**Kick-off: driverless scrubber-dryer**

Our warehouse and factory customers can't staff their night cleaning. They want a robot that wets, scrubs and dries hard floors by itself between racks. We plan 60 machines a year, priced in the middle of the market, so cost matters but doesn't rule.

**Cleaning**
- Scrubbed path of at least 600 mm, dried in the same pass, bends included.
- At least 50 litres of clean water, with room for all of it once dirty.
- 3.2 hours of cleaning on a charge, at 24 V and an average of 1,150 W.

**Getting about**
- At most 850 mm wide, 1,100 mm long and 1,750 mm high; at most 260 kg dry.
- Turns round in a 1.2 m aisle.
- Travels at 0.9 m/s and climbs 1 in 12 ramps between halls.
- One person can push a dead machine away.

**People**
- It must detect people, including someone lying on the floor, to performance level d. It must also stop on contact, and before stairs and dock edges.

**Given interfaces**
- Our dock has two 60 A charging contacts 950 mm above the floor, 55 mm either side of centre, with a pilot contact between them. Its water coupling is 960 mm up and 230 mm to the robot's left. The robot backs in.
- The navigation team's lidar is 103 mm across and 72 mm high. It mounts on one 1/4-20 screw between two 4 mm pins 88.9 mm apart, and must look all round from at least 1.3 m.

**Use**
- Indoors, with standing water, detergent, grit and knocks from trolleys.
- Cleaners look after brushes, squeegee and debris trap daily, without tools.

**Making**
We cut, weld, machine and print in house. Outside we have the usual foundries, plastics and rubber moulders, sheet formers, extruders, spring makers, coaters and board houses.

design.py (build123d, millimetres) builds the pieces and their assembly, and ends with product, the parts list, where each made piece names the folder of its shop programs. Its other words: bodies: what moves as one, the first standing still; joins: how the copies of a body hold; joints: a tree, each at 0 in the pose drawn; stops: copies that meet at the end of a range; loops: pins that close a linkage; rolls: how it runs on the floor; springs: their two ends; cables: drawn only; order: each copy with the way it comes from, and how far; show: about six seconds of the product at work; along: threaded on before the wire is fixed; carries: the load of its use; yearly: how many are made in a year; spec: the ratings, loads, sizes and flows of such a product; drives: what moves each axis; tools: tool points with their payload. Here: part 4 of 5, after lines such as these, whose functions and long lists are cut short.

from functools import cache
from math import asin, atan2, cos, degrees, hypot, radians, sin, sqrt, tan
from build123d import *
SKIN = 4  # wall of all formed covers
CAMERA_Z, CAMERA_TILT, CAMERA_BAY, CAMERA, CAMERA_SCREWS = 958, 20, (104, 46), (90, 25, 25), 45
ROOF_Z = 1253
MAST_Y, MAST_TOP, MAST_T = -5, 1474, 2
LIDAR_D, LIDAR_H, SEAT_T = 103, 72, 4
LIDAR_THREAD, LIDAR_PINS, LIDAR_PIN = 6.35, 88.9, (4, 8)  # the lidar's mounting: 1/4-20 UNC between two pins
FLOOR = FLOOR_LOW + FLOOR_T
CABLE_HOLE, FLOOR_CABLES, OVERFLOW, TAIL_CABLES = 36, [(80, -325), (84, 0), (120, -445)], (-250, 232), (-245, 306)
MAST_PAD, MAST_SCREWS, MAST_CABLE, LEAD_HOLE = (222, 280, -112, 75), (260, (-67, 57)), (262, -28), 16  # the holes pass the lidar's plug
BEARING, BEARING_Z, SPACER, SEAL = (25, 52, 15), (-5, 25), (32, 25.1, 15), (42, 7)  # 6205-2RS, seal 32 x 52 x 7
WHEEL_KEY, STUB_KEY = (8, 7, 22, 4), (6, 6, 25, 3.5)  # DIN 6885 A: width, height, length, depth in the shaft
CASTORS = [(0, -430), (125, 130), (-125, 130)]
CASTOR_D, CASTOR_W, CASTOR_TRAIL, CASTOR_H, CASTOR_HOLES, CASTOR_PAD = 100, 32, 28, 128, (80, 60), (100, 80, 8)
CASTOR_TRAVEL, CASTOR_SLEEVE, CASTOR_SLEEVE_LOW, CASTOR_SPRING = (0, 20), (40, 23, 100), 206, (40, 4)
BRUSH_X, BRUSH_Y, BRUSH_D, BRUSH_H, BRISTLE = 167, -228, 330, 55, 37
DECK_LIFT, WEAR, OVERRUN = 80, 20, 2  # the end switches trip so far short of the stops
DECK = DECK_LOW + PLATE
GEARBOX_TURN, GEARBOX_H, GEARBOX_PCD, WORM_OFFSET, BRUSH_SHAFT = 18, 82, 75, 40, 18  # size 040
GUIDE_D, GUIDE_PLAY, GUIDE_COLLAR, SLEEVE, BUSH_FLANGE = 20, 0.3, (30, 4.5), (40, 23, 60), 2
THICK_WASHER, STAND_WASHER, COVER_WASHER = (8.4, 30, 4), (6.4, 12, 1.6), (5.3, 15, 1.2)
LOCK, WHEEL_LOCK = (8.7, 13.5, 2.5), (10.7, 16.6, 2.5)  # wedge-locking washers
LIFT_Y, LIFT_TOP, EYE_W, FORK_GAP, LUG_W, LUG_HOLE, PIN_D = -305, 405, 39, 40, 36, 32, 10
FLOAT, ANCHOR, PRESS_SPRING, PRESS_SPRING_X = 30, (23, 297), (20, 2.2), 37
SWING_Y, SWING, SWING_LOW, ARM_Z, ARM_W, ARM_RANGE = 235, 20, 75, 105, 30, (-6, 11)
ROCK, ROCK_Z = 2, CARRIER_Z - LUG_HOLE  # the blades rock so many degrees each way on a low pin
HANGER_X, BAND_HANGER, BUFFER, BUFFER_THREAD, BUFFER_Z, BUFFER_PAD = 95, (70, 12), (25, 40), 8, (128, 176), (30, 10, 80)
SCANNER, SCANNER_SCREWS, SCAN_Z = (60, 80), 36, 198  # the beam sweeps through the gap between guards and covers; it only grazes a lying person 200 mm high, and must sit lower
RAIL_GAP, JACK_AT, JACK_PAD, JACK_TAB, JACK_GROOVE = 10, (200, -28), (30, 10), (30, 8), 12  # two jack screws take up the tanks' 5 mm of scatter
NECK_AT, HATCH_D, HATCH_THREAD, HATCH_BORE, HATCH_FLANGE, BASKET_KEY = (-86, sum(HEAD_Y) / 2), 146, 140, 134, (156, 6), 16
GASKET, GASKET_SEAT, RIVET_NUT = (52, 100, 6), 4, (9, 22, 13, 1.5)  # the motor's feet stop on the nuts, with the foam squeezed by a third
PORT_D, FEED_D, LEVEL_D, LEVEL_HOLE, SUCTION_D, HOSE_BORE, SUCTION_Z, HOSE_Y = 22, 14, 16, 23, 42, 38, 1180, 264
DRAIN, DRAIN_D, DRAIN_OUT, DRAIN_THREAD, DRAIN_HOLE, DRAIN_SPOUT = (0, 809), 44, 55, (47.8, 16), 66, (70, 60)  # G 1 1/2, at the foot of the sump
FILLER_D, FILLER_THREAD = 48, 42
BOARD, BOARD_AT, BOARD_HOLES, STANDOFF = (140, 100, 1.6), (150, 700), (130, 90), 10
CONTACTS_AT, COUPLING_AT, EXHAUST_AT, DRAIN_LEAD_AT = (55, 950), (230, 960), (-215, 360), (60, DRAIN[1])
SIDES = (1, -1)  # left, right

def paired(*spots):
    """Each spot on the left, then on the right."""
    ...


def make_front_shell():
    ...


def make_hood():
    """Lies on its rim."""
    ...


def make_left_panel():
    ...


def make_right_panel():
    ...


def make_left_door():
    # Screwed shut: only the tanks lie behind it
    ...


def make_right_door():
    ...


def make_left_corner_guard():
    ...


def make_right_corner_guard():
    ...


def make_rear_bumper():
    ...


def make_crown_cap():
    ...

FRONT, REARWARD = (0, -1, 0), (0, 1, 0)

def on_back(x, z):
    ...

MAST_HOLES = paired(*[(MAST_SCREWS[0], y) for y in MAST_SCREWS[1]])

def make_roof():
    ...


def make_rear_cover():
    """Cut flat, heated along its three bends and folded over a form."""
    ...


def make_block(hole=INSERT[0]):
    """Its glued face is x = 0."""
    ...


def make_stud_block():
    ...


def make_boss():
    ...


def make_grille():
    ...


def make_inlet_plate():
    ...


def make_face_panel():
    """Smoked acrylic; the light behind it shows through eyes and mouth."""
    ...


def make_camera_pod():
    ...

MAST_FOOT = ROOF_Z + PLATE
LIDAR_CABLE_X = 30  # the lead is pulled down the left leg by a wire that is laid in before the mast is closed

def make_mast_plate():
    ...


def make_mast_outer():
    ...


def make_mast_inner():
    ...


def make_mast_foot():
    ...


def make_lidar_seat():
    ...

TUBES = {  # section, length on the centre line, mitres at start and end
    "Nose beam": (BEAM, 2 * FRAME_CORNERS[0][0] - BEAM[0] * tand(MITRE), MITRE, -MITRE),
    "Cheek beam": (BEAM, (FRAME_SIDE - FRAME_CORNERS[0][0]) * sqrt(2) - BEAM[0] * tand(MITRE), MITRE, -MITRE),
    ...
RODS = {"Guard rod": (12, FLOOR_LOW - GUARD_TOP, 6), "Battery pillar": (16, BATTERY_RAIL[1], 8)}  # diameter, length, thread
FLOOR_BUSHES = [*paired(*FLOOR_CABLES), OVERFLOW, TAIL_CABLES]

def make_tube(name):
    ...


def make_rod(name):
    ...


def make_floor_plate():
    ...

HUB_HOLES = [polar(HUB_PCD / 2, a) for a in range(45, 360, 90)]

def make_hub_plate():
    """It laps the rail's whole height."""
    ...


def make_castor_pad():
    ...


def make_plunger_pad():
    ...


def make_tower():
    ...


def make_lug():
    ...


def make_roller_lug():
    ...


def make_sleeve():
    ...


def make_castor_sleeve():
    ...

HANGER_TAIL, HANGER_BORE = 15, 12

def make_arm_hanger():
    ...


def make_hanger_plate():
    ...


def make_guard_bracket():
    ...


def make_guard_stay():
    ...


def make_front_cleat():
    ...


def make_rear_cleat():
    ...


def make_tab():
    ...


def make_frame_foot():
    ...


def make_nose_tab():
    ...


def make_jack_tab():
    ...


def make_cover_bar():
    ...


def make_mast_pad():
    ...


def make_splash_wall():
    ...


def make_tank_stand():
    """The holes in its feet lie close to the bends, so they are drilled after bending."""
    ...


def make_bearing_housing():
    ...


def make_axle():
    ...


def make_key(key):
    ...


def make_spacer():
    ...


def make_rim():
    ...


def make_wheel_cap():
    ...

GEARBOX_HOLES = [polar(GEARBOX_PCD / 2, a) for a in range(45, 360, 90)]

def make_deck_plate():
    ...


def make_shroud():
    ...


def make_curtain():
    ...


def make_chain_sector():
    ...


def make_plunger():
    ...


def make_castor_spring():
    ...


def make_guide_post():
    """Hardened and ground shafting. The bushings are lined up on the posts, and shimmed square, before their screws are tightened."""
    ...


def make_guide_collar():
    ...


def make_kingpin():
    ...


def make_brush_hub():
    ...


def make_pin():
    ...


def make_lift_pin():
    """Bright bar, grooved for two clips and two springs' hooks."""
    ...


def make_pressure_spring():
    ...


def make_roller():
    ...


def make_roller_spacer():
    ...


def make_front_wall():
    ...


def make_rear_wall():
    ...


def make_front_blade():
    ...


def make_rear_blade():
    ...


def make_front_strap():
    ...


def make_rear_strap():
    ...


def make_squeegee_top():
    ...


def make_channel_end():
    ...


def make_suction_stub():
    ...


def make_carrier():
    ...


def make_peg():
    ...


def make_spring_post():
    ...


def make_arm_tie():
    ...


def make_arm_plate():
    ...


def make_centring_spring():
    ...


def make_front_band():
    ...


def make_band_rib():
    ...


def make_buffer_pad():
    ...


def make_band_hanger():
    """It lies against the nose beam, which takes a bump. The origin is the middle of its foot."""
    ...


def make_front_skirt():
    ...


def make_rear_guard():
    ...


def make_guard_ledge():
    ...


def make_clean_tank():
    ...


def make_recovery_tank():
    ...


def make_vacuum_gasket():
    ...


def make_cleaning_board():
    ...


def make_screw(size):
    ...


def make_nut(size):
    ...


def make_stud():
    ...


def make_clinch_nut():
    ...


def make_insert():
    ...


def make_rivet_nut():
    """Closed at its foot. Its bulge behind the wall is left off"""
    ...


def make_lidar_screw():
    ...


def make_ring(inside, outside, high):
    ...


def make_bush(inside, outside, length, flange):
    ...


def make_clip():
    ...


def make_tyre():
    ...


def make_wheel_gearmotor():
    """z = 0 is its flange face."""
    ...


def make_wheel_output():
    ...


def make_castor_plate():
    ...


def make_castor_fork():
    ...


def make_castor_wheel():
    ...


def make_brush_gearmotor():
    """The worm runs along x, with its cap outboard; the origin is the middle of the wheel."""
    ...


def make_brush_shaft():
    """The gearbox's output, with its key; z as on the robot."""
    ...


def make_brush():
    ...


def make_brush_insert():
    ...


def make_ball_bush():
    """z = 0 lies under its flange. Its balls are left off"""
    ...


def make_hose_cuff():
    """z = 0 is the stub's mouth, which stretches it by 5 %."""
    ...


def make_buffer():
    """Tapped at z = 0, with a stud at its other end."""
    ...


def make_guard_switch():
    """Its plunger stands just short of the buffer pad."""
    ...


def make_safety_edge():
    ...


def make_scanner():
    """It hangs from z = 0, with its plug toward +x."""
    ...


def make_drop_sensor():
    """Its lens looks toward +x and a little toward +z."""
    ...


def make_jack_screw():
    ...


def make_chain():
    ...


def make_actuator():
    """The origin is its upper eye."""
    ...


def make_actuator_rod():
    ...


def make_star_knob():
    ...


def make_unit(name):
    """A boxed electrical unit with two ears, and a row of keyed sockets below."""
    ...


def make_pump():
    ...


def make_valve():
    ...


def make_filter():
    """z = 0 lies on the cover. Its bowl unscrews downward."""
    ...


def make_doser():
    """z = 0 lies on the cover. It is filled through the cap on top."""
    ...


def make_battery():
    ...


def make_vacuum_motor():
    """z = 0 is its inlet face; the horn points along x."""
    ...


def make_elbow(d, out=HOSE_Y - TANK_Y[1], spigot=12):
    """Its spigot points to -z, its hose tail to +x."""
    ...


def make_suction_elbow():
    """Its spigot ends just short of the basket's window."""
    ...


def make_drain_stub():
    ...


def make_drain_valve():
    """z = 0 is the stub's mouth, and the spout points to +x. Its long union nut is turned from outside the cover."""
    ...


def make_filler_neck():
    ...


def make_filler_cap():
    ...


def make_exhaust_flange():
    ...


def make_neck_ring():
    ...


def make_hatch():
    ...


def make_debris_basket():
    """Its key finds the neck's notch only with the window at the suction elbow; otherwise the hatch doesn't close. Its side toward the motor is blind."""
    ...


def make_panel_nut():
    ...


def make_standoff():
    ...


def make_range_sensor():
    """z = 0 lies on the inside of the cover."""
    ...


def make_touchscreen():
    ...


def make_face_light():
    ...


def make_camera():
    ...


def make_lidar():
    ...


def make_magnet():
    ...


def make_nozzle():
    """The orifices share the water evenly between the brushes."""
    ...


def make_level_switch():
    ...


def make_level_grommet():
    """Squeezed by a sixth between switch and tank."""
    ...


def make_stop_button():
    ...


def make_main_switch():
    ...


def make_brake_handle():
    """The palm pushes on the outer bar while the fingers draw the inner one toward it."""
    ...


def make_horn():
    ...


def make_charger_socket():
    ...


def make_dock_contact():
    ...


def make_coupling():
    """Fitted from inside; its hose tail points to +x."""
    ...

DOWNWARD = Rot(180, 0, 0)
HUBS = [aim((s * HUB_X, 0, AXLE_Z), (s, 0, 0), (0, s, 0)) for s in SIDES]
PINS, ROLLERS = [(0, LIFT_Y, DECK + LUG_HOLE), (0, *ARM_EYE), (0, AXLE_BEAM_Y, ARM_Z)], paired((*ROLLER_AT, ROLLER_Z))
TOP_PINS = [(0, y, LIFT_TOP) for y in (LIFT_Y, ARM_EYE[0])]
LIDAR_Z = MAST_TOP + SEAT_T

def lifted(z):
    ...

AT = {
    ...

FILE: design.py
    "Lead bush": [Pos(*MAST_CABLE, ROOF_Z - SKIN - SEAT_T - MAST_T), Pos(*MAST_CABLE, ROOF_Z), Pos(LIDAR_CABLE_X, MAST_Y, MAST_TOP - MAST_T),
                  on_back(*DRAIN_LEAD_AT) * lifted(-SKIN - 1)],
    "Lidar pin": [Pos(x, MAST_Y, MAST_TOP) for x, in paired((LIDAR_PINS / 2,))],
    "Lidar": [Pos(0, MAST_Y, LIDAR_Z)],
    "Lidar screw": [Pos(0, MAST_Y, MAST_TOP - MAST_T) * DOWNWARD],
    "Mast screw": [Pos(x, y, MAST_FOOT) for x, y in MAST_HOLES],
}

# Stainless, A2-70. Screws without a lock nut or a locking washer are set with medium threadlocker, except in plastics.
SCREWS = {
    "Wheel screw": "ISO4762 M10x25", "Housing screw": "ISO4762 M8x30", "Castor screw": "ISO4762 M8x12", "Curtain screw": "ISO7380 M4x10",
    "Gearbox screw": "ISO4762 M6x16", "Hub screw": "ISO4762 M8x20", "Foot screw": "ISO4762 M8x20", "Head screw": "ISO4762 M8x20",
    "Drive screw": "ISO4762 M6x12", "Blade screw": "ISO7380 M5x10", "Skirt screw": "ISO7380 M5x16", "Hanger screw": "ISO4762 M6x20",
    "Rod screw": "ISO4762 M6x12", "Bracket screw": "ISO4762 M10x25", "Stay screw": "ISO4762 M6x20", "Battery screw": "ISO4762 M8x16",
    "Plumbing screw": "ISO4762 M5x10", "Stand screw": "ISO4762 M6x16", "Vacuum screw": "ISO4762 M6x16", "Frame screw": "ISO4762 M6x12",
    "Unit screw": "ISO4762 M5x10", "Board screw": "ISO4762 M3x6", "Boss screw": "ISO7380 M4x12", "Camera screw": "ISO4762 M3x8",
    "Block screw": "ISO4762 M6x20", "Cover screw": "ISO7380 M5x12", "Mast screw": "ISO4762 M8x20", "Bushing screw": "ISO4762 M5x10",
    "Pitch screw": "ISO4762 M8x25", "Roller screw": "ISO4762 M8x65", "Buffer screw": "ISO4762 M6x20", "Scanner screw": "ISO4762 M5x14", "Service screw": "ISO7380 M5x16",
}
NUTS = {"Curtain nut": "ISO10511 M4", "Skirt nut": "ISO7040 M5", "Stay nut": "ISO7040 M6", "Bracket nut": "ISO7040 M10", "Nozzle nut": "ISO4035 M10",
        "Roller nut": "ISO7040 M8", "Service nut": "ISO7040 M5", "Jack nut": "ISO4035 M10"}

if __name__ == "__main__":
    assembly = Compound(children=[
        AT["Floor plate"][0] * make_floor_plate(),  # Floor plate-1
        AT["Nose beam"][0] * make_tube("Nose beam"),  # Nose beam-1
        *[at * make_tube("Cheek beam") for at in AT["Cheek beam"]],  # Cheek beam
        *[at * make_tube("Side beam") for at in AT["Side beam"]],  # Side beam
        *[at * make_tube("Cross beam") for at in AT["Cross beam"]],  # Cross beam
        *[at * make_tube("Rail") for at in AT["Rail"]],  # Rail
        AT["Axle beam"][0] * make_tube("Axle beam"),  # Axle beam-1
        *[at * make_hub_plate() for at in AT["Hub plate"]],  # Hub plate
        AT["Castor post"][0] * make_tube("Castor post"),  # Castor post-1
        AT["Castor pad"][0] * make_castor_pad(),  # Castor pad-1
        *[at * make_castor_sleeve() for at in AT["Castor sleeve"]],  # Castor sleeve
        *[at * make_tube("Battery rail") for at in AT["Battery rail"]],  # Battery rail
        *[at * make_rod("Battery pillar") for at in AT["Battery pillar"]],  # Battery pillar
        AT["Sleeve"][0] * make_sleeve(),  # Sleeve-1
        *[at * make_tower() for at in AT["Tower"]],  # Tower
        AT["Hanger plate"][0] * make_hanger_plate(),  # Hanger plate-1
        AT["Arm hanger"][0] * make_arm_hanger(),  # Arm hanger-1
        *[at * make_ring(*LOCK) for at in AT["Pitch lock"]],  # Pitch lock
        *[at * make_screw(SCREWS["Pitch screw"]) for at in AT["Pitch screw"]],  # Pitch screw
        *[at * make_guard_bracket() for at in AT["Guard bracket"]],  # Guard bracket
        *[at * make_guard_stay() for at in AT["Guard stay"]],  # Guard stay
        *[at * make_rod("Guard rod") for at in AT["Guard rod"]],  # Guard rod
        *[at * make_bush(GUIDE_D, SLEEVE[1] + 0.08, 16, 30) for at in AT["Guide bush"]],  # Guide bush
        *[at * make_ball_bush() for at in AT["Ball bushing"]],  # Ball bushing
        *[at * make_screw(SCREWS["Bushing screw"]) for at in AT["Bushing screw"]],  # Bushing screw
        *[at * make_bush(PIN_D, HANGER_BORE + 0.08, 10, 18) for at in AT["Hinge bush"]],  # Hinge bush
        *[at * make_bush(CABLE_HOLE - 4, CABLE_HOLE, 7, CABLE_HOLE + 4) for at in AT["Cable bush"]],  # Cable bush
        *[at * make_wheel_gearmotor() for at in AT["Wheel gearmotor"]],  # Wheel gearmotor
        *[at * make_wheel_output() for at in AT["Wheel output"]],  # Wheel output
        *[at * make_bearing_housing() for at in AT["Bearing housing"]],  # Bearing housing
        *[at * make_ring(33.8, *BEARING[1:]) for at in AT["Outer ring"]],  # Outer ring
        *[at * make_ring(BEARING[0], 33.6, BEARING[2]) for at in AT["Inner ring"]],  # Inner ring
        *[at * make_spacer() for at in AT["Spacer"]],  # Spacer
        *[at * make_ring(SPACER[0], BEARING[1], SEAL[1]) for at in AT["Shaft seal"]],  # Shaft seal
        *[at * make_axle() for at in AT["Axle"]],  # Axle
        *[at * make_key(STUB_KEY) for at in AT["Drive key"]],  # Drive key
        *[at * make_key(WHEEL_KEY) for at in AT["Wheel key"]],  # Wheel key
        *[at * make_rim() for at in AT["Rim"]],  # Rim
        *[at * make_tyre() for at in AT["Tyre"]],  # Tyre
        *[at * make_wheel_cap() for at in AT["Wheel cap"]],  # Wheel cap
        *[at * make_ring(*WHEEL_LOCK) for at in AT["Wheel lock"]],  # Wheel lock
        *[at * make_screw(SCREWS["Wheel screw"]) for at in AT["Wheel screw"]],  # Wheel screw
        *[at * make_screw(SCREWS["Housing screw"]) for at in AT["Housing screw"]],  # Housing screw
        *[at * make_plunger_pad() for at in AT["Plunger pad"]],  # Plunger pad
        *[at * make_plunger() for at in AT["Plunger"]],  # Plunger
        *[at * make_castor_spring() for at in AT["Castor spring"]],  # Castor spring
        *[at * make_castor_plate() for at in AT["Castor plate"]],  # Castor plate
        *[at * make_castor_fork() for at in AT["Castor fork"]],  # Castor fork
        *[at * make_castor_wheel() for at in AT["Castor wheel"]],  # Castor wheel
        *[at * make_screw(SCREWS["Castor screw"]) for at in AT["Castor screw"]],  # Castor screw
        AT["Deck plate"][0] * make_deck_plate(),  # Deck plate-1
        *[at * make_shroud() for at in AT["Shroud"]],  # Shroud
        *[at * make_curtain() for at in AT["Curtain"]],  # Curtain
        *[at * make_screw(SCREWS["Curtain screw"]) for at in AT["Curtain screw"]],  # Curtain screw
        *[at * make_nut(NUTS["Curtain nut"]) for at in AT["Curtain nut"]],  # Curtain nut

        *[at * make_chain_sector() for at in AT["Chain sector"]],  # Chain sector
        *[at * make_chain() for at in AT["Chain"]],  # Chain
        *[at * make_lug() for at in AT["Lug"]],  # Lug
        *[at * make_nozzle() for at in AT["Nozzle"]],  # Nozzle
        *[at * make_nut(NUTS["Nozzle nut"]) for at in AT["Nozzle nut"]],  # Nozzle nut
        *[at * make_brush_gearmotor() for at in AT["Brush gearmotor"]],  # Brush gearmotor
        *[at * make_brush_shaft() for at in AT["Brush shaft"]],  # Brush shaft
        *[at * make_screw(SCREWS["Gearbox screw"]) for at in AT["Gearbox screw"]],  # Gearbox screw
        *[at * make_brush_hub() for at in AT["Brush hub"]],  # Brush hub
        *[at * make_screw(SCREWS["Drive screw"]) for at in AT["Drive screw"]],  # Drive screw
        *[at * make_magnet() for at in AT["Magnet"]],  # Magnet
        *[at * make_ring(*THICK_WASHER) for at in AT["Hub washer"]],  # Hub washer
        *[at * make_ring(*LOCK) for at in AT["Hub lock"]],  # Hub lock
        *[at * make_screw(SCREWS["Hub screw"]) for at in AT["Hub screw"]],  # Hub screw
        *[at * make_brush() for at in AT["Brush"]],  # Brush
        *[at * make_brush_insert() for at in AT["Brush insert"]],  # Brush insert
        *[at * make_guide_post() for at in AT["Guide post"]],  # Guide post
        *[at * make_guide_collar() for at in AT["Guide collar"]],  # Guide collar
        *[at * make_ring(*LOCK) for at in AT["Foot lock"]],  # Foot lock
        *[at * make_screw(SCREWS["Foot screw"]) for at in AT["Foot screw"]],  # Foot screw
        *[at * make_ring(*THICK_WASHER) for at in AT["Stop washer"]],  # Stop washer
        *[at * make_ring(*LOCK) for at in AT["Head lock"]],  # Head lock
        *[at * make_screw(SCREWS["Head screw"]) for at in AT["Head screw"]],  # Head screw
        AT["Deck actuator"][0] * make_actuator(),  # Deck actuator-1
        AT["Deck rod"][0] * make_actuator_rod(),  # Deck rod-1
        AT["Squeegee actuator"][0] * make_actuator(),  # Squeegee actuator-1
        AT["Squeegee rod"][0] * make_actuator_rod(),  # Squeegee rod-1
        *[at * make_pin() for at in AT["Pin"]],  # Pin
        *[at * make_clip() for at in AT["Clip"]],  # Clip
        *[at * make_lift_pin() for at in AT["Lift pin"]],  # Lift pin
        *[at * make_clip() for at in AT["Lift clip"]],  # Lift clip
        *[at * make_pressure_spring() for at in AT["Pressure spring"]],  # Pressure spring
        *[at * make_arm_plate() for at in AT["Arm plate"]],  # Arm plate
        AT["Arm tie"][0] * make_arm_tie(),  # Arm tie-1
        AT["Kingpin"][0] * make_kingpin(),  # Kingpin-1
        AT["Carrier"][0] * make_carrier(),  # Carrier-1
        *[at * make_peg() for at in AT["Peg"]],  # Peg
        AT["Spring post"][0] * make_spring_post(),  # Spring post-1
        AT["Centring spring"][0] * make_centring_spring(),  # Centring spring-1
        *[at * make_roller() for at in AT["Roller"]],  # Roller
        *[at * make_roller_lug() for at in AT["Roller lug"]],  # Roller lug
        *[at * make_roller_spacer() for at in AT["Roller spacer"]],  # Roller spacer
        *[at * make_screw(SCREWS["Roller screw"]) for at in AT["Roller screw"]],  # Roller screw
        *[at * make_nut(NUTS["Roller nut"]) for at in AT["Roller nut"]],  # Roller nut
        AT["Squeegee top"][0] * make_squeegee_top(),  # Squeegee top-1
        AT["Front wall"][0] * make_front_wall(),  # Front wall-1
        AT["Rear wall"][0] * make_rear_wall(),  # Rear wall-1
        *[at * make_channel_end() for at in AT["Channel end"]],  # Channel end
        AT["Suction stub"][0] * make_suction_stub(),  # Suction stub-1
        AT["Hose cuff"][0] * make_hose_cuff(),  # Hose cuff-1
        AT["Front blade"][0] * make_front_blade(),  # Front blade-1
        AT["Rear blade"][0] * make_rear_blade(),  # Rear blade-1
        AT["Front strap"][0] * make_front_strap(),  # Front strap-1
        AT["Rear strap"][0] * make_rear_strap(),  # Rear strap-1
        *[at * make_screw(SCREWS["Blade screw"]) for at in AT["Blade screw"]],  # Blade screw
        *[at * make_star_knob() for at in AT["Star knob"]],  # Star knob
        AT["Front band"][0] * make_front_band(),  # Front band-1
        *[at * make_band_rib() for at in AT["Band rib"]],  # Band rib
        *[at * make_buffer_pad() for at in AT["Buffer pad"]],  # Buffer pad
        *[at * make_buffer() for at in AT["Buffer"]],  # Buffer
        *[at * make_screw(SCREWS["Buffer screw"]) for at in AT["Buffer screw"]],  # Buffer screw
        *[at * make_band_hanger() for at in AT["Band hanger"]],  # Band hanger
        AT["Front skirt"][0] * make_front_skirt(),  # Front skirt-1
        *[at * make_screw(SCREWS["Skirt screw"]) for at in AT["Skirt screw"]],  # Skirt screw
        *[at * make_nut(NUTS["Skirt nut"]) for at in AT["Skirt nut"]],  # Skirt nut
        AT["Rear guard"][0] * make_rear_guard(),  # Rear guard-1
        AT["Guard ledge"][0] * make_guard_ledge(),  # Guard ledge-1
        *[at * make_front_cleat() for at in AT["Front cleat"]],  # Front cleat
        *[at * make_rear_cleat() for at in AT["Rear cleat"]],  # Rear cleat
        *[at * make_screw(SCREWS["Hanger screw"]) for at in AT["Hanger screw"]],  # Hanger screw
        *[at * make_screw(SCREWS["Rod screw"]) for at in AT["Rod screw"]],  # Rod screw
        *[at * make_screw(SCREWS["Bracket screw"]) for at in AT["Bracket screw"]],  # Bracket screw
        *[at * make_nut(NUTS["Bracket nut"]) for at in AT["Bracket nut"]],  # Bracket nut
        *[at * make_screw(SCREWS["Stay screw"]) for at in AT["Stay screw"]],  # Stay screw
        *[at * make_nut(NUTS["Stay nut"]) for at in AT["Stay nut"]],  # Stay nut
        *[at * make_guard_switch() for at in AT["Guard switch"]],  # Guard switch
        AT["Safety edge"][0] * make_safety_edge(),  # Safety edge-1
        *[at * make_scanner() for at in AT["Safety scanner"]],  # Safety scanner
        *[at * make_screw(SCREWS["Scanner screw"]) for at in AT["Scanner screw"]],  # Scanner screw
        *[at * make_drop_sensor() for at in AT["Drop sensor"]],  # Drop sensor
        *[at * make_panel_nut() for at in AT["Sensor nut"]],  # Sensor nut
        AT["Battery"][0] * make_battery(),  # Battery-1
        *[at * make_screw(SCREWS["Battery screw"]) for at in AT["Battery screw"]],  # Battery screw
        AT["Filter"][0] * make_filter(),  # Filter-1
        AT["Pump"][0] * make_pump(),  # Pump-1
        AT["Valve"][0] * make_valve(),  # Valve-1
        AT["Doser"][0] * make_doser(),  # Doser-1
        *[at * make_screw(SCREWS["Plumbing screw"]) for at in AT["Plumbing screw"]],  # Plumbing screw
        *[at * make_screw(SCREWS["Service screw"]) for at in AT["Service screw"]],  # Service screw
        *[at * make_nut(NUTS["Service nut"]) for at in AT["Service nut"]],  # Service nut
        AT["Tank stand"][0] * make_tank_stand(),  # Tank stand-1
        *[at * make_ring(*STAND_WASHER) for at in AT["Stand washer"]],  # Stand washer
        *[at * make_screw(SCREWS["Stand screw"]) for at in AT["Stand screw"]],  # Stand screw
        AT["Clean tank"][0] * make_clean_tank(),  # Clean tank-1
        AT["Recovery tank"][0] * make_recovery_tank(),  # Recovery tank-1
        *[at * make_elbow(PORT_D) for at in AT["Elbow"]],  # Elbow
        AT["Feed elbow"][0] * make_elbow(FEED_D),  # Feed elbow-1
        AT["Filler elbow"][0] * make_elbow(SUCTION_D),  # Filler elbow-1
        AT["Suction elbow"][0] * make_suction_elbow(),  # Suction elbow-1
        AT["Drain stub"][0] * make_drain_stub(),  # Drain stub-1
        AT["Drain valve"][0] * make_drain_valve(),  # Drain valve-1
        *[at * make_level_grommet() for at in AT["Level grommet"]],  # Level grommet
        *[at * make_level_switch() for at in AT["Level switch"]],  # Level switch
        *[at * make_rivet_nut() for at in AT["Rivet nut"]],  # Rivet nut
        AT["Vacuum gasket"][0] * make_vacuum_gasket(),  # Vacuum gasket-1
        AT["Vacuum motor"][0] * make_vacuum_motor(),  # Vacuum motor-1
        *[at * make_screw(SCREWS["Vacuum screw"]) for at in AT["Vacuum screw"]],  # Vacuum screw
        AT["Neck ring"][0] * make_neck_ring(),  # Neck ring-1
        AT["Debris basket"][0] * make_debris_basket(),  # Debris basket-1
        AT["Hatch"][0] * make_hatch(),  # Hatch-1
        AT["Splash wall"][0] * make_splash_wall(),  # Splash wall-1
        *[at * make_tube("Mast post") for at in AT["Mast post"]],  # Mast post
        *[at * make_tube("Rear post") for at in AT["Rear post"]],  # Rear post
        *[at * make_tube("Side rail") for at in AT["Side rail"]],  # Side rail
        *[at * make_tube("Cross rail") for at in AT["Cross rail"]],  # Cross rail
        *[at * make_tube("Tail rail") for at in AT["Tail rail"]],  # Tail rail
        *[at * make_frame_foot() for at in AT["Frame foot"]],  # Frame foot
        *[at * make_tab() for at in AT["Tab"]],  # Tab
        *[at * make_nose_tab() for at in AT["Nose tab"]],  # Nose tab
        *[at * make_cover_bar() for at in AT["Cover bar"]],  # Cover bar
        *[at * make_mast_pad() for at in AT["Mast pad"]],  # Mast pad
        *[at * make_screw(SCREWS["Frame screw"]) for at in AT["Frame screw"]],  # Frame screw
        *[at * make_jack_tab() for at in AT["Jack tab"]],  # Jack tab
        *[at * make_jack_screw() for at in AT["Jack screw"]],  # Jack screw
        *[at * make_nut(NUTS["Jack nut"]) for at in AT["Jack nut"]],  # Jack nut
        *[at * make_unit("Motor drive") for at in AT["Motor drive"]],  # Motor drive
        *[at * make_unit("Contactor") for at in AT["Contactor"]],  # Contactor
        AT["Fuse"][0] * make_unit("Fuse"),  # Fuse-1
        AT["Charge fuse"][0] * make_unit("Charge fuse"),  # Charge fuse-1
        AT["Return bar"][0] * make_unit("Return bar"),  # Return bar-1
        AT["Fuse box"][0] * make_unit("Fuse box"),  # Fuse box-1
        AT["Computer"][0] * make_unit("Computer"),  # Computer-1
        AT["Safety controller"][0] * make_unit("Safety controller"),  # Safety controller-1
        AT["Router"][0] * make_unit("Router"),  # Router-1
        AT["Inertial sensor"][0] * make_unit("Inertial sensor"),  # Inertial sensor-1
        AT["Converter"][0] * make_unit("Converter"),  # Converter-1
        AT["Precharge unit"][0] * make_unit("Precharge unit"),  # Precharge unit-1
        AT["Lidar box"][0] * make_unit("Lidar box"),  # Lidar box-1
        AT["Safety inputs"][0] * make_unit("Safety inputs"),  # Safety inputs-1
        *[at * make_clinch_nut() for at in AT["Clinch nut"]],  # Clinch nut
        *[at * make_screw(SCREWS["Unit screw"]) for at in AT["Unit screw"]],  # Unit screw
        *[at * make_standoff() for at in AT["Standoff"]],  # Standoff
        AT["Cleaning board"][0] * make_cleaning_board(),  # Cleaning board-1
        *[at * make_screw(SCREWS["Board screw"]) for at in AT["Board screw"]],  # Board screw
        AT["Left panel"][0] * make_left_panel(),  # Left panel-1
        AT["Right panel"][0] * make_right_panel(),  # Right panel-1
        AT["Left door"][0] * make_left_door(),  # Left door-1
        AT["Right door"][0] * make_right_door(),  # Right door-1
        AT["Left corner guard"][0] * make_left_corner_guard(),  # Left corner guard-1
        AT["Right corner guard"][0] * make_right_corner_guard(),  # Right corner guard-1
        *[at * make_boss() for at in AT["Boss"]],  # Boss
        *[at * make_screw(SCREWS["Boss screw"]) for at in AT["Boss screw"]],  # Boss screw
        *[at * make_grille() for at in AT["Grille"]],  # Grille
        AT["Front shell"][0] * make_front_shell(),  # Front shell-1
        *[at * make_inlet_plate() for at in AT["Inlet plate"]],  # Inlet plate
        AT["Nose stop button"][0] * make_stop_button(),  # Nose stop button-1
        AT["Nose nut"][0] * make_panel_nut(),  # Nose nut-1
        AT["Hood"][0] * make_hood(),  # Hood-1
        AT["Touchscreen"][0] * make_touchscreen(),  # Touchscreen-1
        AT["Face panel"][0] * make_face_panel(),  # Face panel-1
        AT["Face light"][0] * make_face_light(),  # Face light-1
        AT["Camera pod"][0] * make_camera_pod(),  # Camera pod-1
        AT["Camera"][0] * make_camera(),  # Camera-1
        *[at * make_screw(SCREWS["Camera screw"]) for at in AT["Camera screw"]],  # Camera screw
        *[at * make_range_sensor() for at in AT["Range sensor"]],  # Range sensor
        *[at * make_block() for at in AT["Block"]],  # Block
        *[at * make_insert() for at in AT["Block insert"]],  # Block insert
        *[at * make_screw(SCREWS["Block screw"]) for at in AT["Block screw"]],  # Block screw
        *[at * make_stud_block() for at in AT["Stud block"]],  # Stud block
        *[at * make_stud() for at in AT["Stud"]],  # Stud
        AT["Rear bumper"][0] * make_rear_bumper(),  # Rear bumper-1
        AT["Roof"][0] * make_roof(),  # Roof-1
        AT["Filler neck"][0] * make_filler_neck(),  # Filler neck-1
        AT["Filler cap"][0] * make_filler_cap(),  # Filler cap-1
        AT["Rear cover"][0] * make_rear_cover(),  # Rear cover-1
        *[at * make_ring(*COVER_WASHER) for at in AT["Cover washer"]],  # Cover washer
        *[at * make_screw(SCREWS["Cover screw"]) for at in AT["Cover screw"]],  # Cover screw
        AT["Exhaust flange"][0] * make_exhaust_flange(),  # Exhaust flange-1
        *[at * make_stop_button() for at in AT["Stop button"]],  # Stop button
        AT["Main switch"][0] * make_main_switch(),  # Main switch-1
        AT["Brake handle"][0] * make_brake_handle(),  # Brake handle-1
        AT["Horn"][0] * make_horn(),  # Horn-1
        AT["Charger socket"][0] * make_charger_socket(),  # Charger socket-1
        *[at * make_dock_contact() for at in AT["Dock contact"]],  # Dock contact
        AT["Coupling"][0] * make_coupling(),  # Coupling-1
        *[at * make_panel_nut() for at in AT["Panel nut"]],  # Panel nut
        AT["Crown cap"][0] * make_crown_cap(),  # Crown cap-1
        *[at * make_mast_foot() for at in AT["Mast foot"]],  # Mast foot
        *[at * make_mast_plate() for at in AT["Mast plate"]],  # Mast plate
        AT["Mast inner"][0] * make_mast_inner(),  # Mast inner-1
        AT["Mast outer"][0] * make_mast_outer(),  # Mast outer-1
        AT["Lidar seat"][0] * make_lidar_seat(),  # Lidar seat-1
        *[at * make_ring(6.5, LEAD_HOLE + 0.4, SEAT_T + MAST_T) for at in AT["Lead bush"]],  # Lead bush
        *[at * make_ring(2.4, *LIDAR_PIN) for at in AT["Lidar pin"]],  # Lidar pin
        AT["Lidar"][0] * make_lidar(),  # Lidar-1
        AT["Lidar screw"][0] * make_lidar_screw(),  # Lidar screw-1
        *[at * make_screw(SCREWS["Mast screw"]) for at in AT["Mast screw"]],  # Mast screw
    ])

# ---------------------------------------------------------------- the product
def copies(name, *numbers):
    return [f"{name}-{k}" for k in numbers or range(1, len(AT[name]) + 1)]


def every(*names):
    return [copy for name in names for copy in copies(name)]


def share(k, count, *names):
    """The copies that belong to the k-th of so many like groups."""
    return [copy for name in names for n in [len(AT[name]) // count] for copy in copies(name)[k * n:(k + 1) * n]]


def span(name, first, last):
    return copies(name, *range(first, last + 1))


def made(material, finish, *names):
    return {name: {"folder": name.lower().replace(" ", "_"), "material": material, "finish": finish} for name in names}


def bought(what, finish, material, grams, *threads):
    return {"bought": what, "finish": finish, "material": material, "grams": grams, **({"threads": list(threads)} if threads else {})}


PITCH = {3: 0.5, 5: 0.8, 6: 1, LIDAR_THREAD: 1.27, 8: 1.25, 10: 1.5, PORT_D: 1, FILLER_THREAD: 3, DRAIN_THREAD[0]: 2.31, HATCH_THREAD: 4}


def thread(d, start, length, male=False):
    return {"male": male, "d": d, "pitch": PITCH[d], "from": list(start), "to": [*start[:2], start[2] + length]}


def join(how, one, others):
    return [[other, one, how] for other in others]


def pairwise(how, first, second):
    return [[a, b, how] for a, b in zip(first, second)]


def put(things, way, travel=60):
    return {"put": [things] if isinstance(things, str) else things, "from": [round(v, 4) + 0 for v in way], "travel": travel}


def along(things, *moves):
    return {"put": [things] if isinstance(things, str) else things, "path": [list(move) for move in moves]}


def singly(things, way, travel=60):
    return [put(thing, way, travel) for thing in things]


def place_of(copy):
    name, k = copy.rsplit("-", 1)
    return AT[name][int(k) - 1]


def axially(things, travel=35, sense=1):
    """Each copy comes along its own z; those that come the same way share a step."""
    ways = {}
    for copy in things:
        ways.setdefault(tuple(round(sense * v, 4) + 0 for v in Plane(place_of(copy)).z_dir), []).append(copy)
    return [put(group, way, travel) for way, group in ways.items()]


def inward(things, travel=30):
    """Blocks come along their own x, onto the cover."""
    return [put(copy, Plane(place_of(copy)).x_dir, travel) for copy in things]


def group(name, first, *steps):
    return {"group": name, "steps": [{"put": [first]}, *steps]}


def hinge(name, on, moves, at, axis, **more):
    return {"name": name, "type": "hinge", "on": on, "moves": moves, "at": list(at), "axis": list(axis), **more}


def slide(name, on, moves, at, travel):
    return {"name": name, "type": "slide", "on": on, "moves": moves, "at": list(at), "axis": [0, 0, 1], "range": list(travel)}


def spring(copy, fixed, moving, length):
    start = Plane(place_of(copy))
    return {"copy": copy, "from": [fixed, list(start.origin)], "to": [moving, list(start.offset(length).origin)]}


def stop(joint, at, *between):
    return {"joint": joint, "at": at, "between": list(between)}


POST_FOOT, POST_HEAD = ("Foot lock", "Foot screw"), ("Stop washer", "Head lock", "Head screw")
ABOVE, BELOW, LEFT, RIGHT = (0, 0, 1), (0, 0, -1), (1, 0, 0), (-1, 0, 0)
HANDS = ("left", "right")
CASTOR_NAMES = ("front castor", "left castor", "right castor")
STEEL, STAINLESS = "mild steel S235", "stainless steel 304"
BLACK, WHITE, GRAPHITE = "#17171c paint", "#f2f2f6 plastic", "#3a3a48 plastic"
WHEEL_DRIVE = "brushless servo gearmotor 24 V 400 W 3000 rpm, planetary 25:1, with encoder and spring-applied brake with hand release"
BRUSH_DRIVE = "flat brushless servo motor 24 V 400 W 3000 rpm, frame 80 x 75 long, on a size 040 worm gear, 15:1"
BRUSH = "disc brush 330 mm, polypropylene, with a steel insert"
# It lifts the deck's 270 N. Its clutch leaves 130 N to close the gap under the frame, less than the 150 N of a crush point.
DECK_ACTUATOR = "linear actuator 24 V 25 W, 400 N, stroke 100, self-locking, with end switches and overload clutch"
SQUEEGEE_ACTUATOR = "linear actuator 24 V 25 W, 500 N, stroke 30, self-locking, with end switches"
CASTOR = "swivel castor 100 x 32, polyurethane, 150 kg, plate 80 x 60"
BUSH_THREAD = thread(PORT_D, (0, 0, 0), -16, True)

PIECES = {
    **made(STEEL, BLACK, "Floor plate", *TUBES, *RODS, "Castor pad", "Sleeve", "Castor sleeve", "Tower", "Arm hanger", "Guard bracket", "Guard stay",
           "Splash wall", "Frame foot", "Tab", "Nose tab", "Cover bar", "Mast pad", "Arm plate", "Arm tie", "Hanger plate", "Band hanger", "Jack tab"),
    **made("structural steel S355", BLACK, "Hub plate"),
    **made(STEEL, "#30303c paint", "Rear guard", "Guard ledge", "Front cleat", "Rear cleat"),
    **made(STAINLESS, BLACK, "Deck plate", "Shroud", "Chain sector", "Lug", "Roller lug", "Carrier", "Peg", "Spring post", "Squeegee top", "Front wall", "Rear wall",
           "Channel end", "Suction stub"),
    **made(STAINLESS, "blackened steel", "Guide collar", "Kingpin", "Plunger", "Plunger pad"),
    **made("hardened shaft steel", "chrome", "Guide post"),
    **made(STAINLESS, "stainless steel", "Pin", "Lift pin", "Spacer", "Front strap", "Rear strap", "Front band", "Band rib", "Buffer pad", "Roller spacer",
           "Centring spring", "Pressure spring", "Castor spring"),
    **made("foam", "black rubber", "Vacuum gasket"),  # closed-cell EPDM
    **made("steel C45", "zinc steel", "Axle"),
    **made("aluminium 6061-T6", "#6c6c7c anodised aluminium", "Rim"),
    **made("aluminium 6061-T6", "black anodised aluminium", "Bearing housing", "Wheel cap", "Brush hub"),
    **made("aluminium 5052-H32", "aluminium", "Tank stand"),
    **made("aluminium 5052-H32", "#f2f2f6 paint", "Mast foot", "Mast plate", "Mast inner", "Mast outer", "Lidar seat"),
    **made("acetal (POM)", "black plastic", "Roller"),
    **made("rubber NR", "black rubber", "Curtain", "Front skirt", "Front blade", "Rear blade"),
    **made("HDPE", "#c8ccd0 plastic", "Clean tank", "Recovery tank"),
    **made("ABS", WHITE, "Front shell", "Left panel", "Right panel", "Roof", "Rear cover", "Crown cap", "Block", "Stud block", "Boss"),
    **made("ABS", GRAPHITE, "Hood", "Left door", "Right door", "Left corner guard", "Right corner guard", "Rear bumper", "Grille"),
    **made("ABS", "#dcdce4 plastic", "Inlet plate"),
    **made("acrylic", "#2c2c38 plastic", "Face panel"),
    **made("PA12", "#24242e plastic", "Camera pod"),
    **made("FR4", "green plastic", "Cleaning board"),
    **{name: {"bought": size, "finish": "stainless steel", "material": STAINLESS} for name, size in (SCREWS | NUTS).items()},
    "Stud": {"bought": "ISO4026 M6x25", "finish": "stainless steel", "material": STAINLESS},
    "Clinch nut": {"bought": "CLINCH M5"},
    "Block insert": {"bought": "INSERT M6x12"},
    **{name: {"bought": "DIN6799 8", "finish": "stainless steel", "material": STAINLESS} for name in ("Clip", "Lift clip")},
    "Magnet": {"bought": "MAGNET 20x5"},
    "Outer ring": {"bought": "BEARING 6205"},
    "Inner ring": {"bought": "BEARING 6205"},
    "Shaft seal": bought("lip seal 32 x 52 x 7", "black rubber", "rubber NBR", 18),
    "Drive key": bought("key DIN 6885 A 6 x 6 x 25", "steel", "steel C45", 7),
    "Wheel key": bought("key DIN 6885 A 8 x 7 x 22", "steel", "steel C45", 9),
    "Hub washer": bought("washer 8.4 x 30 x 4", "stainless steel", STAINLESS, 20),
    "Stop washer": bought("washer 8.4 x 30 x 4", "stainless steel", STAINLESS, 20),
    "Stand washer": bought("washer ISO 7089, 6.4 x 12 x 1.6", "stainless steel", STAINLESS, 1),
    "Cover washer": bought("washer ISO 7093, 5.3 x 15 x 1.2", "stainless steel", STAINLESS, 1.5),
    **{name: bought("wedge-locking washer pair M8", "stainless steel", STAINLESS, 1.6) for name in ("Foot lock", "Head lock", "Hub lock", "Pitch lock")},
    "Wheel lock": bought("wedge-locking washer pair M10", "stainless steel", STAINLESS, 2.4),
    "Rivet nut": bought("closed-end rivet nut M6, knurled, with head seal", "stainless steel", STAINLESS, 7, thread(6, (0, 0, RIVET_NUT[3]), -13)),
    "Lidar screw": bought("socket screw 1/4-20 UNC x 1/2", "stainless steel", STAINLESS, 6, thread(LIDAR_THREAD, (0, 0, 0), -12.7, True)),
    "Lidar pin": bought("spring pin ISO 8752 4 x 8", "stainless steel", "stainless spring steel 301", 0.5),
    "Lead bush": bought("split cable grommet for a 16 mm hole, 6 long", "black rubber", "rubber EPDM", 1.2),
    "Guide bush": bought("flanged polymer plain bearing 20 x 23 x 18", "#38383c plastic", "acetal (POM)", 4),
    "Ball bushing": bought("flanged linear ball bushing LMF20L, stainless, sealed, 20 x 32 x 80", "stainless steel", "stainless steel 420", 260),
    "Hinge bush": bought("flanged polymer plain bearing 10 x 12 x 12", "#38383c plastic", "acetal (POM)", 1),
    "Cable bush": bought("snap bush for a 36 mm hole", "black plastic", "PA6", 3),
    "Tyre": bought("polyurethane tyre 170 x 50, 92 Shore A, for bonding on a 132 rim", "#202026 plastic", "TPU", 540),
    "Wheel gearmotor": bought(WHEEL_DRIVE, BLACK, "aluminium 6061-T6", 4600, *[thread(8, (x, y, 0), -14) for x, y in HUB_HOLES]),
    "Wheel output": bought(WHEEL_DRIVE, "steel", "steel C45", 250),
    "Castor plate": bought(CASTOR, BLACK, STEEL, 480),
    "Castor fork": bought(CASTOR, BLACK, STEEL, 420),
    "Castor wheel": bought(CASTOR, "#303036 plastic", "TPU", 350),
    "Brush gearmotor": bought(BRUSH_DRIVE, BLACK, "aluminium A380", 4700, *[thread(6, (x, y, s * GEARBOX_H / 2), -s * 12) for x, y in GEARBOX_HOLES for s in SIDES]),
    "Brush shaft": bought(BRUSH_DRIVE, "steel", "steel C45", 520, thread(8, (0, 0, BRUSH_H + 1), 20)),
    "Brush": bought(BRUSH, "#1c1c22 plastic", "PP", 1150),
    "Brush insert": bought(BRUSH, "zinc steel", STEEL, 190),
    "Chain": bought("stainless roller chain ISO 08B-1, 33 links", "blackened steel", STAINLESS, 290),
    "Nozzle": bought("water nozzle M10, orifice 1.2, with tail for 8 mm hose", "black plastic", "acetal (POM)", 3, thread(10, (0, 0, 0), -10, True)),
    "Deck actuator": bought(DECK_ACTUATOR, BLACK, "aluminium 6061-T6", 1100),
    "Deck rod": bought(DECK_ACTUATOR, "blackened steel", STAINLESS, 250),
    "Squeegee actuator": bought(SQUEEGEE_ACTUATOR, BLACK, "aluminium 6061-T6", 850),
    "Squeegee rod": bought(SQUEEGEE_ACTUATOR, "blackened steel", STAINLESS, 200),
    "Star knob": bought("star knob DIN 6336, 40 mm, M8 x 16", "black plastic", "PA6", 30, thread(8, (0, 0, 0), -16, True)),
    "Hose cuff": bought("push-on cuff for 38 mm suction hose", "black rubber", "rubber EPDM", 25),
    "Buffer": bought("rubber buffer 25 x 40, 55 Shore A, with an M6 stud and an M6 thread", "black rubber", "rubber NR", 40,
                     thread(6, (0, 0, 0), BUFFER_THREAD + 2), thread(6, (0, 0, BUFFER[1]), BUFFER_THREAD, True)),
    "Guard switch": bought("sealed safety plunger switch M10, 24 V, two normally closed contacts, 15 mm overtravel", "black plastic", STAINLESS, 45, thread(10, (0, 0, 0), -10, True)),
    "Safety edge": bought("self-adhesive safety edge 400 long, 24 V, 8.2 kOhm", "black rubber", "rubber EPDM", 190),
    "Safety scanner": bought("safety laser scanner 24 V 4 W, 275 degrees, 3 m, PL d", "#14141c paint", "aluminium 6061-T6", 350,
                             *[thread(5, (0, s * SCANNER_SCREWS / 2, 0), -10) for s in SIDES]),
    "Drop sensor": bought("time-of-flight floor sensor 24 V with test input, for a 22 mm hole", "black plastic", "PA6", 70, BUSH_THREAD),
    "Jack screw": bought("levelling foot M10 x 45 with a 30 mm swivel pad", "stainless steel", STAINLESS, 50, thread(10, (0, 0, JACK_PAD[1]), 45, True)),
    "Battery": bought("LiFePO4 battery 25.6 V 160 Ah with protection, thermistor and CAN", "#30343c paint", STEEL, 36000),
    "Filter": bought("panel-mounted water strainer, 0.3 mm mesh, with shut-off cock, for 12 mm hose", "#5a6a80 plastic", "PP", 220),
    "Pump": bought("diaphragm pump 24 V 25 W, 3 l/min", "black plastic", "PP", 650),
    "Valve": bought("solenoid valve 24 V 8 W, with two outlets and a detergent inlet", "black plastic", "PA6", 160),
    "Doser": bought("panel-mounted detergent tank 1.5 l with filler cap and dosing pump 24 V 5 W", "white plastic", "HDPE", 420),
    "Elbow": bought("weld-in tank elbow, 22 mm", "black plastic", "HDPE", 20),
    "Feed elbow": bought("weld-in tank elbow for 12 mm hose", "black plastic", "HDPE", 10),
    "Filler elbow": bought("weld-in tank elbow for 38 mm hose", "black plastic", "HDPE", 65),
    "Suction elbow": bought("weld-in tank elbow for 38 mm hose, with a long spigot", "black plastic", "HDPE", 90),
    "Drain stub": bought("weld-in tank outlet G 1 1/2, bore 38", "black plastic", "HDPE", 45, thread(DRAIN_THREAD[0], (0, 0, DRAIN_OUT), -DRAIN_THREAD[1], True)),
    "Drain valve": bought("full-bore angle ball valve G 1 1/2, 12 V 5 W, with hand lever, union nut and seal", "#5a6a80 plastic", "PP", 620,
                          thread(DRAIN_THREAD[0], (0, 0, 0), -DRAIN_THREAD[1])),
    "Filler neck": bought("filler neck for 38 mm hose, to be cemented", "white plastic", "ABS", 35, thread(FILLER_THREAD, (0, 0, 3), -18)),
    "Filler cap": bought("filler cap 42 x 3", "#2060c0 plastic", "PP", 20, thread(FILLER_THREAD, (0, 0, 3), -13, True)),
    "Exhaust flange": bought("hose flange for 38 mm hose, to be cemented", "black plastic", "ABS", 25),
    "Level switch": bought("float switch 24 V, 16 mm, fitted from outside", "white plastic", "PP", 25),
    "Level grommet": bought("tank grommet 16 mm for a 23 mm hole", "black rubber", "rubber EPDM", 5),
    "Vacuum motor": bought("three-stage bypass vacuum motor 24 V 500 W, 17 kPa, with demister cage", "zinc steel", STEEL, 2900),
    "Neck ring": bought("weld-in tank neck 140 x 4 with a key notch", "black plastic", "HDPE", 85, thread(HATCH_THREAD, (0, 0, HATCH_FLANGE[1]), -22)),
    "Hatch": bought("screw cap 140 x 4 with its EPDM seal", GRAPHITE, "PP", 190, thread(HATCH_THREAD, (0, 0, HATCH_FLANGE[1]), -18, True)),
    "Debris basket": bought("strainer basket 139 x 145 with side inlet and key", "white plastic", "PP", 110),
    "Motor drive": bought("multi-channel motor drive 24 V, 60 A a channel, CAN, brake outputs, two-channel safe torque off", "black anodised aluminium", "aluminium 6061-T6", 1100),
    "Contactor": bought("contactor 24 V 250 A with mirror contact", "black plastic", "PA6", 430),
    "Fuse": bought("fuse 125 A in its holder", "black plastic", "PA6", 140),
    "Charge fuse": bought("fuse 80 A in its holder", "black plastic", "PA6", 140),
    "Fuse box": bought("blade fuse box, three feeds, 5 A to 30 A", "black plastic", "PA6", 120),
    "Return bar": bought("covered bus bar 250 A, five studs", "black plastic", "PA6", 130),
    "Converter": bought("DC converter 24 V to 12 V, 150 W, with fused outputs", "aluminium", "aluminium 6061-T6", 320),
    "Computer": bought("fanless industrial computer 12 V 45 W", "black anodised aluminium", "aluminium 6061-T6", 2400),
    "Safety controller": bought("two-channel safety controller 24 V", "#e0c020 plastic", "PC", 300),
    "Safety inputs": bought("input module for the safety controller, 24 V, ten two-channel inputs", "#e0c020 plastic", "PC", 240),
    "Precharge unit": bought("precharge relay with resistor, 24 V, 10 Ohm 50 W", "black plastic", "PA6", 90),
    "Lidar box": bought("interface box of the lidar, 12 V in, Ethernet out", "black plastic", "ABS", 90),
    "Router": bought("4G and Wi-Fi router with Ethernet switch, 12 V 6 W", "aluminium", "aluminium 6061-T6", 260),
    "Inertial sensor": bought("inertial sensor 5 V, USB", "#c05020 plastic", "aluminium 6061-T6", 55),
    "Standoff": bought("hexagon standoff M3 x 10, male and female", "brass", "brass C360", 2, thread(3, (0, 0, 0), -5, True), thread(3, (0, 0, STANDOFF), -7)),
    "Touchscreen": bought("touchscreen 9 inch, 12 V 6 W, with 0.5 mm acrylic foam tape behind its glass", "#e6ecf8 plastic", "glass", 420),
    "Face light": bought("LED backlight 12 V 4 W, cyan", "#18b4d0 plastic", "PC", 120),
    "Camera": bought("depth camera 5 V, USB", "#101014 plastic", "aluminium 6061-T6", 75, *[thread(3, (s * CAMERA_SCREWS / 2, 0, 0), 5) for s in SIDES]),
    "Range sensor": bought("ultrasonic range sensor 12 V with two transducers", "#585868 plastic", "ABS", 25),
    "Lidar": bought("16-channel lidar 12 V 8 W, 103 x 72", "#14141c paint", "aluminium 6061-T6", 830, thread(LIDAR_THREAD, (0, 0, 0), 9)),
    **{name: bought("latching stop button 22 mm, two normally closed contacts", "red plastic", "PA6", 60, BUSH_THREAD) for name in ("Stop button", "Nose stop button")},
    "Main switch": bought("key switch 22 mm, 24 V 6 A", "black plastic", "PA6", 55, BUSH_THREAD),
    "Brake handle": bought("squeeze handle with spring return for two Bowden cables, with two normally closed contacts, for a 22 mm hole", "#e0c020 plastic", "PA6", 140, BUSH_THREAD),
    "Horn": bought("panel sounder 22 mm, 12 V, 90 dB", "black plastic", "PA6", 25, BUSH_THREAD),
    "Charger socket": bought("touch-proof keyed charger socket 24 V 25 A with cap and two contacts that its plug opens, for a 22 mm hole", "black plastic", "PA6", 35, BUSH_THREAD),
    "Dock contact": bought("sprung charging contact 24 V 60 A, insulated", "copper", "copper", 110, BUSH_THREAD),
    "Coupling": bought("self-sealing water coupling with elbow tail, for a 22 mm hole", "stainless steel", STAINLESS, 120, thread(PORT_D, (0, 0, 10), -14, True)),
    **{name: bought("panel nut M22 x 1", "black plastic", "PA6", 3, thread(PORT_D, (0, 0, 0), 6)) for name in ("Panel nut", "Sensor nut", "Nose nut")},
}

BODIES = {"frame": ["Floor plate-1"]}
JOINTS = []
for k, hand in enumerate(HANDS):
    BODIES[f"{hand} wheel"] = share(k, 2, "Axle", "Wheel output", "Inner ring", "Spacer", "Drive key", "Wheel key", "Rim", "Tyre", "Wheel cap", "Wheel lock", "Wheel screw")
    JOINTS.append(hinge(f"{hand} wheel", "frame", f"{hand} wheel", HUBS[k].position, LEFT))
for k, (name, (x, y)) in enumerate(zip(CASTOR_NAMES, CASTORS)):
    base = f"{name} plunger" if k else "frame"
    if k:  # a plunger is also free to turn in its bushes
        BODIES[base] = [*share(k - 1, 2, "Plunger", "Plunger pad"), *share(k, 3, "Castor plate", "Castor screw"), *[f"{part}-{4 + k}" for part in POST_HEAD]]
        JOINTS.append(slide(base, "frame", base, (x, y, FLOOR), CASTOR_TRAVEL))
    BODIES[name], BODIES[f"{name} wheel"] = share(k, 3, "Castor fork"), share(k, 3, "Castor wheel")
    JOINTS += [hinge(name, base, name, (x, y, CASTOR_H), ABOVE), hinge(f"{name} wheel", name, f"{name} wheel", (x, y + CASTOR_TRAIL, CASTOR_D / 2), LEFT)]
BODIES["deck actuator"] = ["Deck actuator-1", "Lift pin-1", *span("Lift clip", 1, 2)]
BODIES["deck"] = [*every("Deck plate", "Shroud", "Curtain", "Curtain screw", "Curtain nut", "Chain sector", "Chain", "Nozzle", "Nozzle nut", "Brush gearmotor", "Gearbox screw",
                         "Guide post", "Guide collar", "Deck rod", *POST_FOOT), *span("Lug", 1, 2), *[copy for part in POST_HEAD for copy in span(part, 1, 3)], "Pin-1", "Clip-1"]
JOINTS += [slide("deck float", "frame", "deck actuator", TOP_PINS[0], (0, FLOAT)) | {"holds_by": "load"}, slide("deck lift", "deck actuator", "deck", PINS[0], (-WEAR, DECK_LIFT))]
for k, (hand, s) in enumerate(zip(HANDS, SIDES)):
    BODIES[f"{hand} brush"] = share(k, 2, "Brush shaft", "Brush hub", "Drive screw", "Magnet", "Hub washer", "Hub lock", "Hub screw", "Brush", "Brush insert")
    JOINTS.append(hinge(f"{hand} brush", "deck", f"{hand} brush", (s * BRUSH_X, BRUSH_Y, DECK), ABOVE))
BODIES |= {
    "squeegee arm": [*every("Arm plate", "Arm tie"), "Sleeve-1", *span("Guide bush", 1, 2), *span("Pin", 2, 3), *span("Clip", 2, 3)],
    "lift case": ["Squeegee actuator-1", "Lift pin-2", *span("Lift clip", 3, 4)],
    "lift rod": ["Squeegee rod-1"],
    "kingpin": ["Kingpin-1", *[f"{part}-4" for part in POST_HEAD]],
    "squeegee": [*every("Carrier", "Peg", "Spring post", "Roller lug", "Roller spacer", "Roller screw", "Roller nut", "Squeegee top", "Front wall", "Rear wall", "Channel end",
                        "Suction stub", "Hose cuff", "Front blade", "Rear blade", "Front strap", "Rear strap", "Blade screw", "Star knob"), *span("Lug", 3, 4), "Pin-4", "Clip-4"],
    "left roller": ["Roller-1"],
    "right roller": ["Roller-2"],
}
JOINTS += [
    hinge("squeegee lift", "frame", "squeegee arm", PINS[2], LEFT, range=list(ARM_RANGE)),
    {"name": "squeegee float", "type": "turn-slide", "on": "frame", "moves": "lift case", "at": list(TOP_PINS[1]), "axis": list(ABOVE), "about": list(LEFT),
     "range": {"slide": [0, FLOAT], "turn": [-3, 3]}},
    slide("lift rod", "lift case", "lift rod", PINS[1], (-11, 19)),
    hinge("squeegee swing", "squeegee arm", "kingpin", (0, SWING_Y, ARM_Z), ABOVE, range=[-SWING, SWING]),
    hinge("squeegee rock", "kingpin", "squeegee", (0, SWING_Y, ROCK_Z), REARWARD, range=[-ROCK, ROCK], holds_by="load", after={"squeegee lift": ARM_RANGE[1]}),
    *[hinge(f"{hand} roller", "squeegee", f"{hand} roller", at, LEFT) for hand, at in zip(HANDS, ROLLERS)],
]


def panel_blocks(k):
    return [copy for name in ("Block", "Stud block") for copy in span(name, 2 * k + 1, 2 * k + 2)]


SHELL_BLOCKS = [*span("Block", 5, 8), *span("Stud block", 5, 6)]
BUSHED = [*copies("Sleeve"), *copies("Castor sleeve")]
IN_FLOOR, IN_WALL = copies("Cable bush")[:len(FLOOR_BUSHES)], copies("Cable bush")[len(FLOOR_BUSHES):]
JOINS = [
    *join("weld", "Floor plate-1", every("Nose beam", "Cheek beam", "Side beam", "Cross beam", "Rail", "Axle beam", "Hub plate", "Castor post", "Castor sleeve", "Tower",
                                         "Guard bracket", "Guard stay", "Battery rail", *RODS)),
    *join("weld", "Nose beam-1", every("Cheek beam", "Castor post")),
    *pairwise("weld", copies("Side beam"), copies("Cheek beam")),
    *join("weld", "Cross beam-1", every("Side beam", "Rail")),
    *join("weld", "Cross beam-2", copies("Rail")),
    *join("weld", "Axle beam-1", every("Rail", "Hanger plate", "Castor sleeve")),
    *pairwise("weld", every("Hub plate", "Castor pad", "Plunger pad"), every("Rail", "Castor post", "Plunger")),
    *[[bush, BUSHED[k // 2], "press"] for k, bush in enumerate(copies("Guide bush"))],
    *join("press", "Arm hanger-1", copies("Hinge bush")),
    # The cable bushes snap in; their barbs are left off
    *join("press", "Floor plate-1", IN_FLOOR),
    *join("press", "Splash wall-1", [*IN_WALL, *copies("Clinch nut")]),
    *[j for k in (0, 1) for j in join("press", f"Bearing housing-{k + 1}", share(k, 2, "Outer ring", "Shaft seal")) + join("press", f"Axle-{k + 1}", share(k, 2, "Inner ring"))],
    *pairwise("glue", copies("Tyre"), copies("Rim")),
    *join("weld", "Deck plate-1", [*every("Shroud", "Chain sector", "Chain"), *span("Lug", 1, 2)]),
    *[j for k in (0, 1) for j in join("glue", f"Brush hub-{k + 1}", share(k, 2, "Magnet")) + join("magnet", f"Brush insert-{k + 1}", share(k, 2, "Magnet"))],
    *join("weld", "Sleeve-1", copies("Arm plate")),
    *join("weld", "Arm tie-1", copies("Arm plate")),

    *join("weld", "Carrier-1", [*every("Peg", "Spring post", "Roller lug"), *span("Lug", 3, 4)]),
    *join("weld", "Squeegee top-1", every("Front wall", "Rear wall", "Channel end", "Suction stub")),
    ["Hose cuff-1", "Suction stub-1", "press"],
    *[j for rib in copies("Band rib") for j in join("weld", rib, every("Front band", "Buffer pad"))],  # in stitches
    ["Safety edge-1", "Rear guard-1", "glue"],
    *join("weld", "Guard ledge-1", every("Rear guard", "Front cleat", "Rear cleat")),
    # The tanks key into each other, and the jack screws in the upper one's groove hold both down.
    ["Clean tank-1", "Tank stand-1", "rests"],
    ["Recovery tank-1", "Clean tank-1", "rests"],
    *join("weld", "Clean tank-1", every("Elbow", "Feed elbow", "Filler elbow")),
    *join("weld", "Recovery tank-1", every("Drain stub", "Suction elbow", "Neck ring")),
    *pairwise("press", copies("Level grommet"), ["Clean tank-1", "Clean tank-1", "Recovery tank-1"]),
    *pairwise("press", copies("Level switch"), copies("Level grommet")),
    *join("crimp", "Recovery tank-1", copies("Rivet nut")),
    ["Vacuum gasket-1", "Vacuum motor-1", "glue"],  # self-adhesive
    ["Debris basket-1", "Neck ring-1", "rests"],
    *join("weld", "Splash wall-1", [*span("Frame foot", 1, 2), *span("Side rail", 1, 2), *copies("Nose tab")]),
    *join("weld", "Cross rail-1", copies("Jack tab")),
    *[j for k in (1, 2) for j in join("weld", f"Mast post-{k}", [f"Frame foot-{k + 2}", f"Side rail-{k}", f"Side rail-{k + 2}", f"Mast pad-{k}", *copies("Cross rail")])
      + join("weld", f"Rear post-{k}", [f"Frame foot-{k + 4}", f"Side rail-{k + 2}", *span("Cover bar", 1, 2)])
      + join("weld", f"Side rail-{k + 2}", copies("Tab", 2 * k - 1, 2 * k)) + join("weld", f"Mast pad-{k}", [f"Tab-{k + 4}", "Cross rail-2"])
      + join("weld", f"Tail rail-{k}", ["Cross rail-2", *span("Cover bar", 3, 4)])],
    *[j for k, hand in enumerate(("Left", "Right")) for j in join("glue", f"{hand} panel-1", [*panel_blocks(k), f"Grille-{k + 1}", f"Range sensor-{k + 1}"])
      + join("glue", f"{hand} door-1", [*span("Boss", 6 * k + 1, 6 * k + 3), f"Range sensor-{k + 3}"]) + join("glue", f"{hand} corner guard-1", span("Boss", 6 * k + 4, 6 * k + 6))],
    *join("glue", "Front shell-1", [*SHELL_BLOCKS, *copies("Inlet plate")]),
    *join("glue", "Hood-1", [*span("Block", 13, 14), *span("Stud block", 7, 8), *span("Range sensor", 5, 8), *every("Touchscreen", "Face panel", "Camera pod")]),
    ["Face light-1", "Face panel-1", "glue"],
    *join("glue", "Rear bumper-1", span("Block", 9, 12)),
    *pairwise("press", copies("Block insert"), copies("Block")),  # set hot
    *join("glue", "Rear cover-1", ["Exhaust flange-1", *span("Range sensor", 9, 10)]),
    *join("glue", "Roof-1", every("Crown cap", "Filler neck")),
    *[j for plate in copies("Mast plate") for j in join("weld", plate, every("Mast foot", "Mast inner", "Mast outer"))],
    ["Lidar seat-1", "Mast outer-1", "weld"],
    *join("press", "Lidar seat-1", copies("Lidar pin")),
    *pairwise("press", copies("Lead bush"), ["Mast pad-1", "Mast foot-1", "Lidar seat-1", "Rear cover-1"]),
]


def pinned(*numbers):
    return [put(copies("Pin", *numbers), RIGHT, 60), *[put(copy, FRONT, 15) for copy in copies("Clip", *numbers)]]


def hung(pins, clips, springs=()):
    """An actuator's upper pin; the squeegee's also has a pin below it, and springs between them."""
    return [put(pins, LEFT, 70), put(clips, FRONT, 15), *[put(copy, (s, 0, 0), 25) for copy, s in zip(springs, SIDES)]]


def stacked(parts, first, last):
    return [step for part in parts for step in axially(span(part, first, last))]
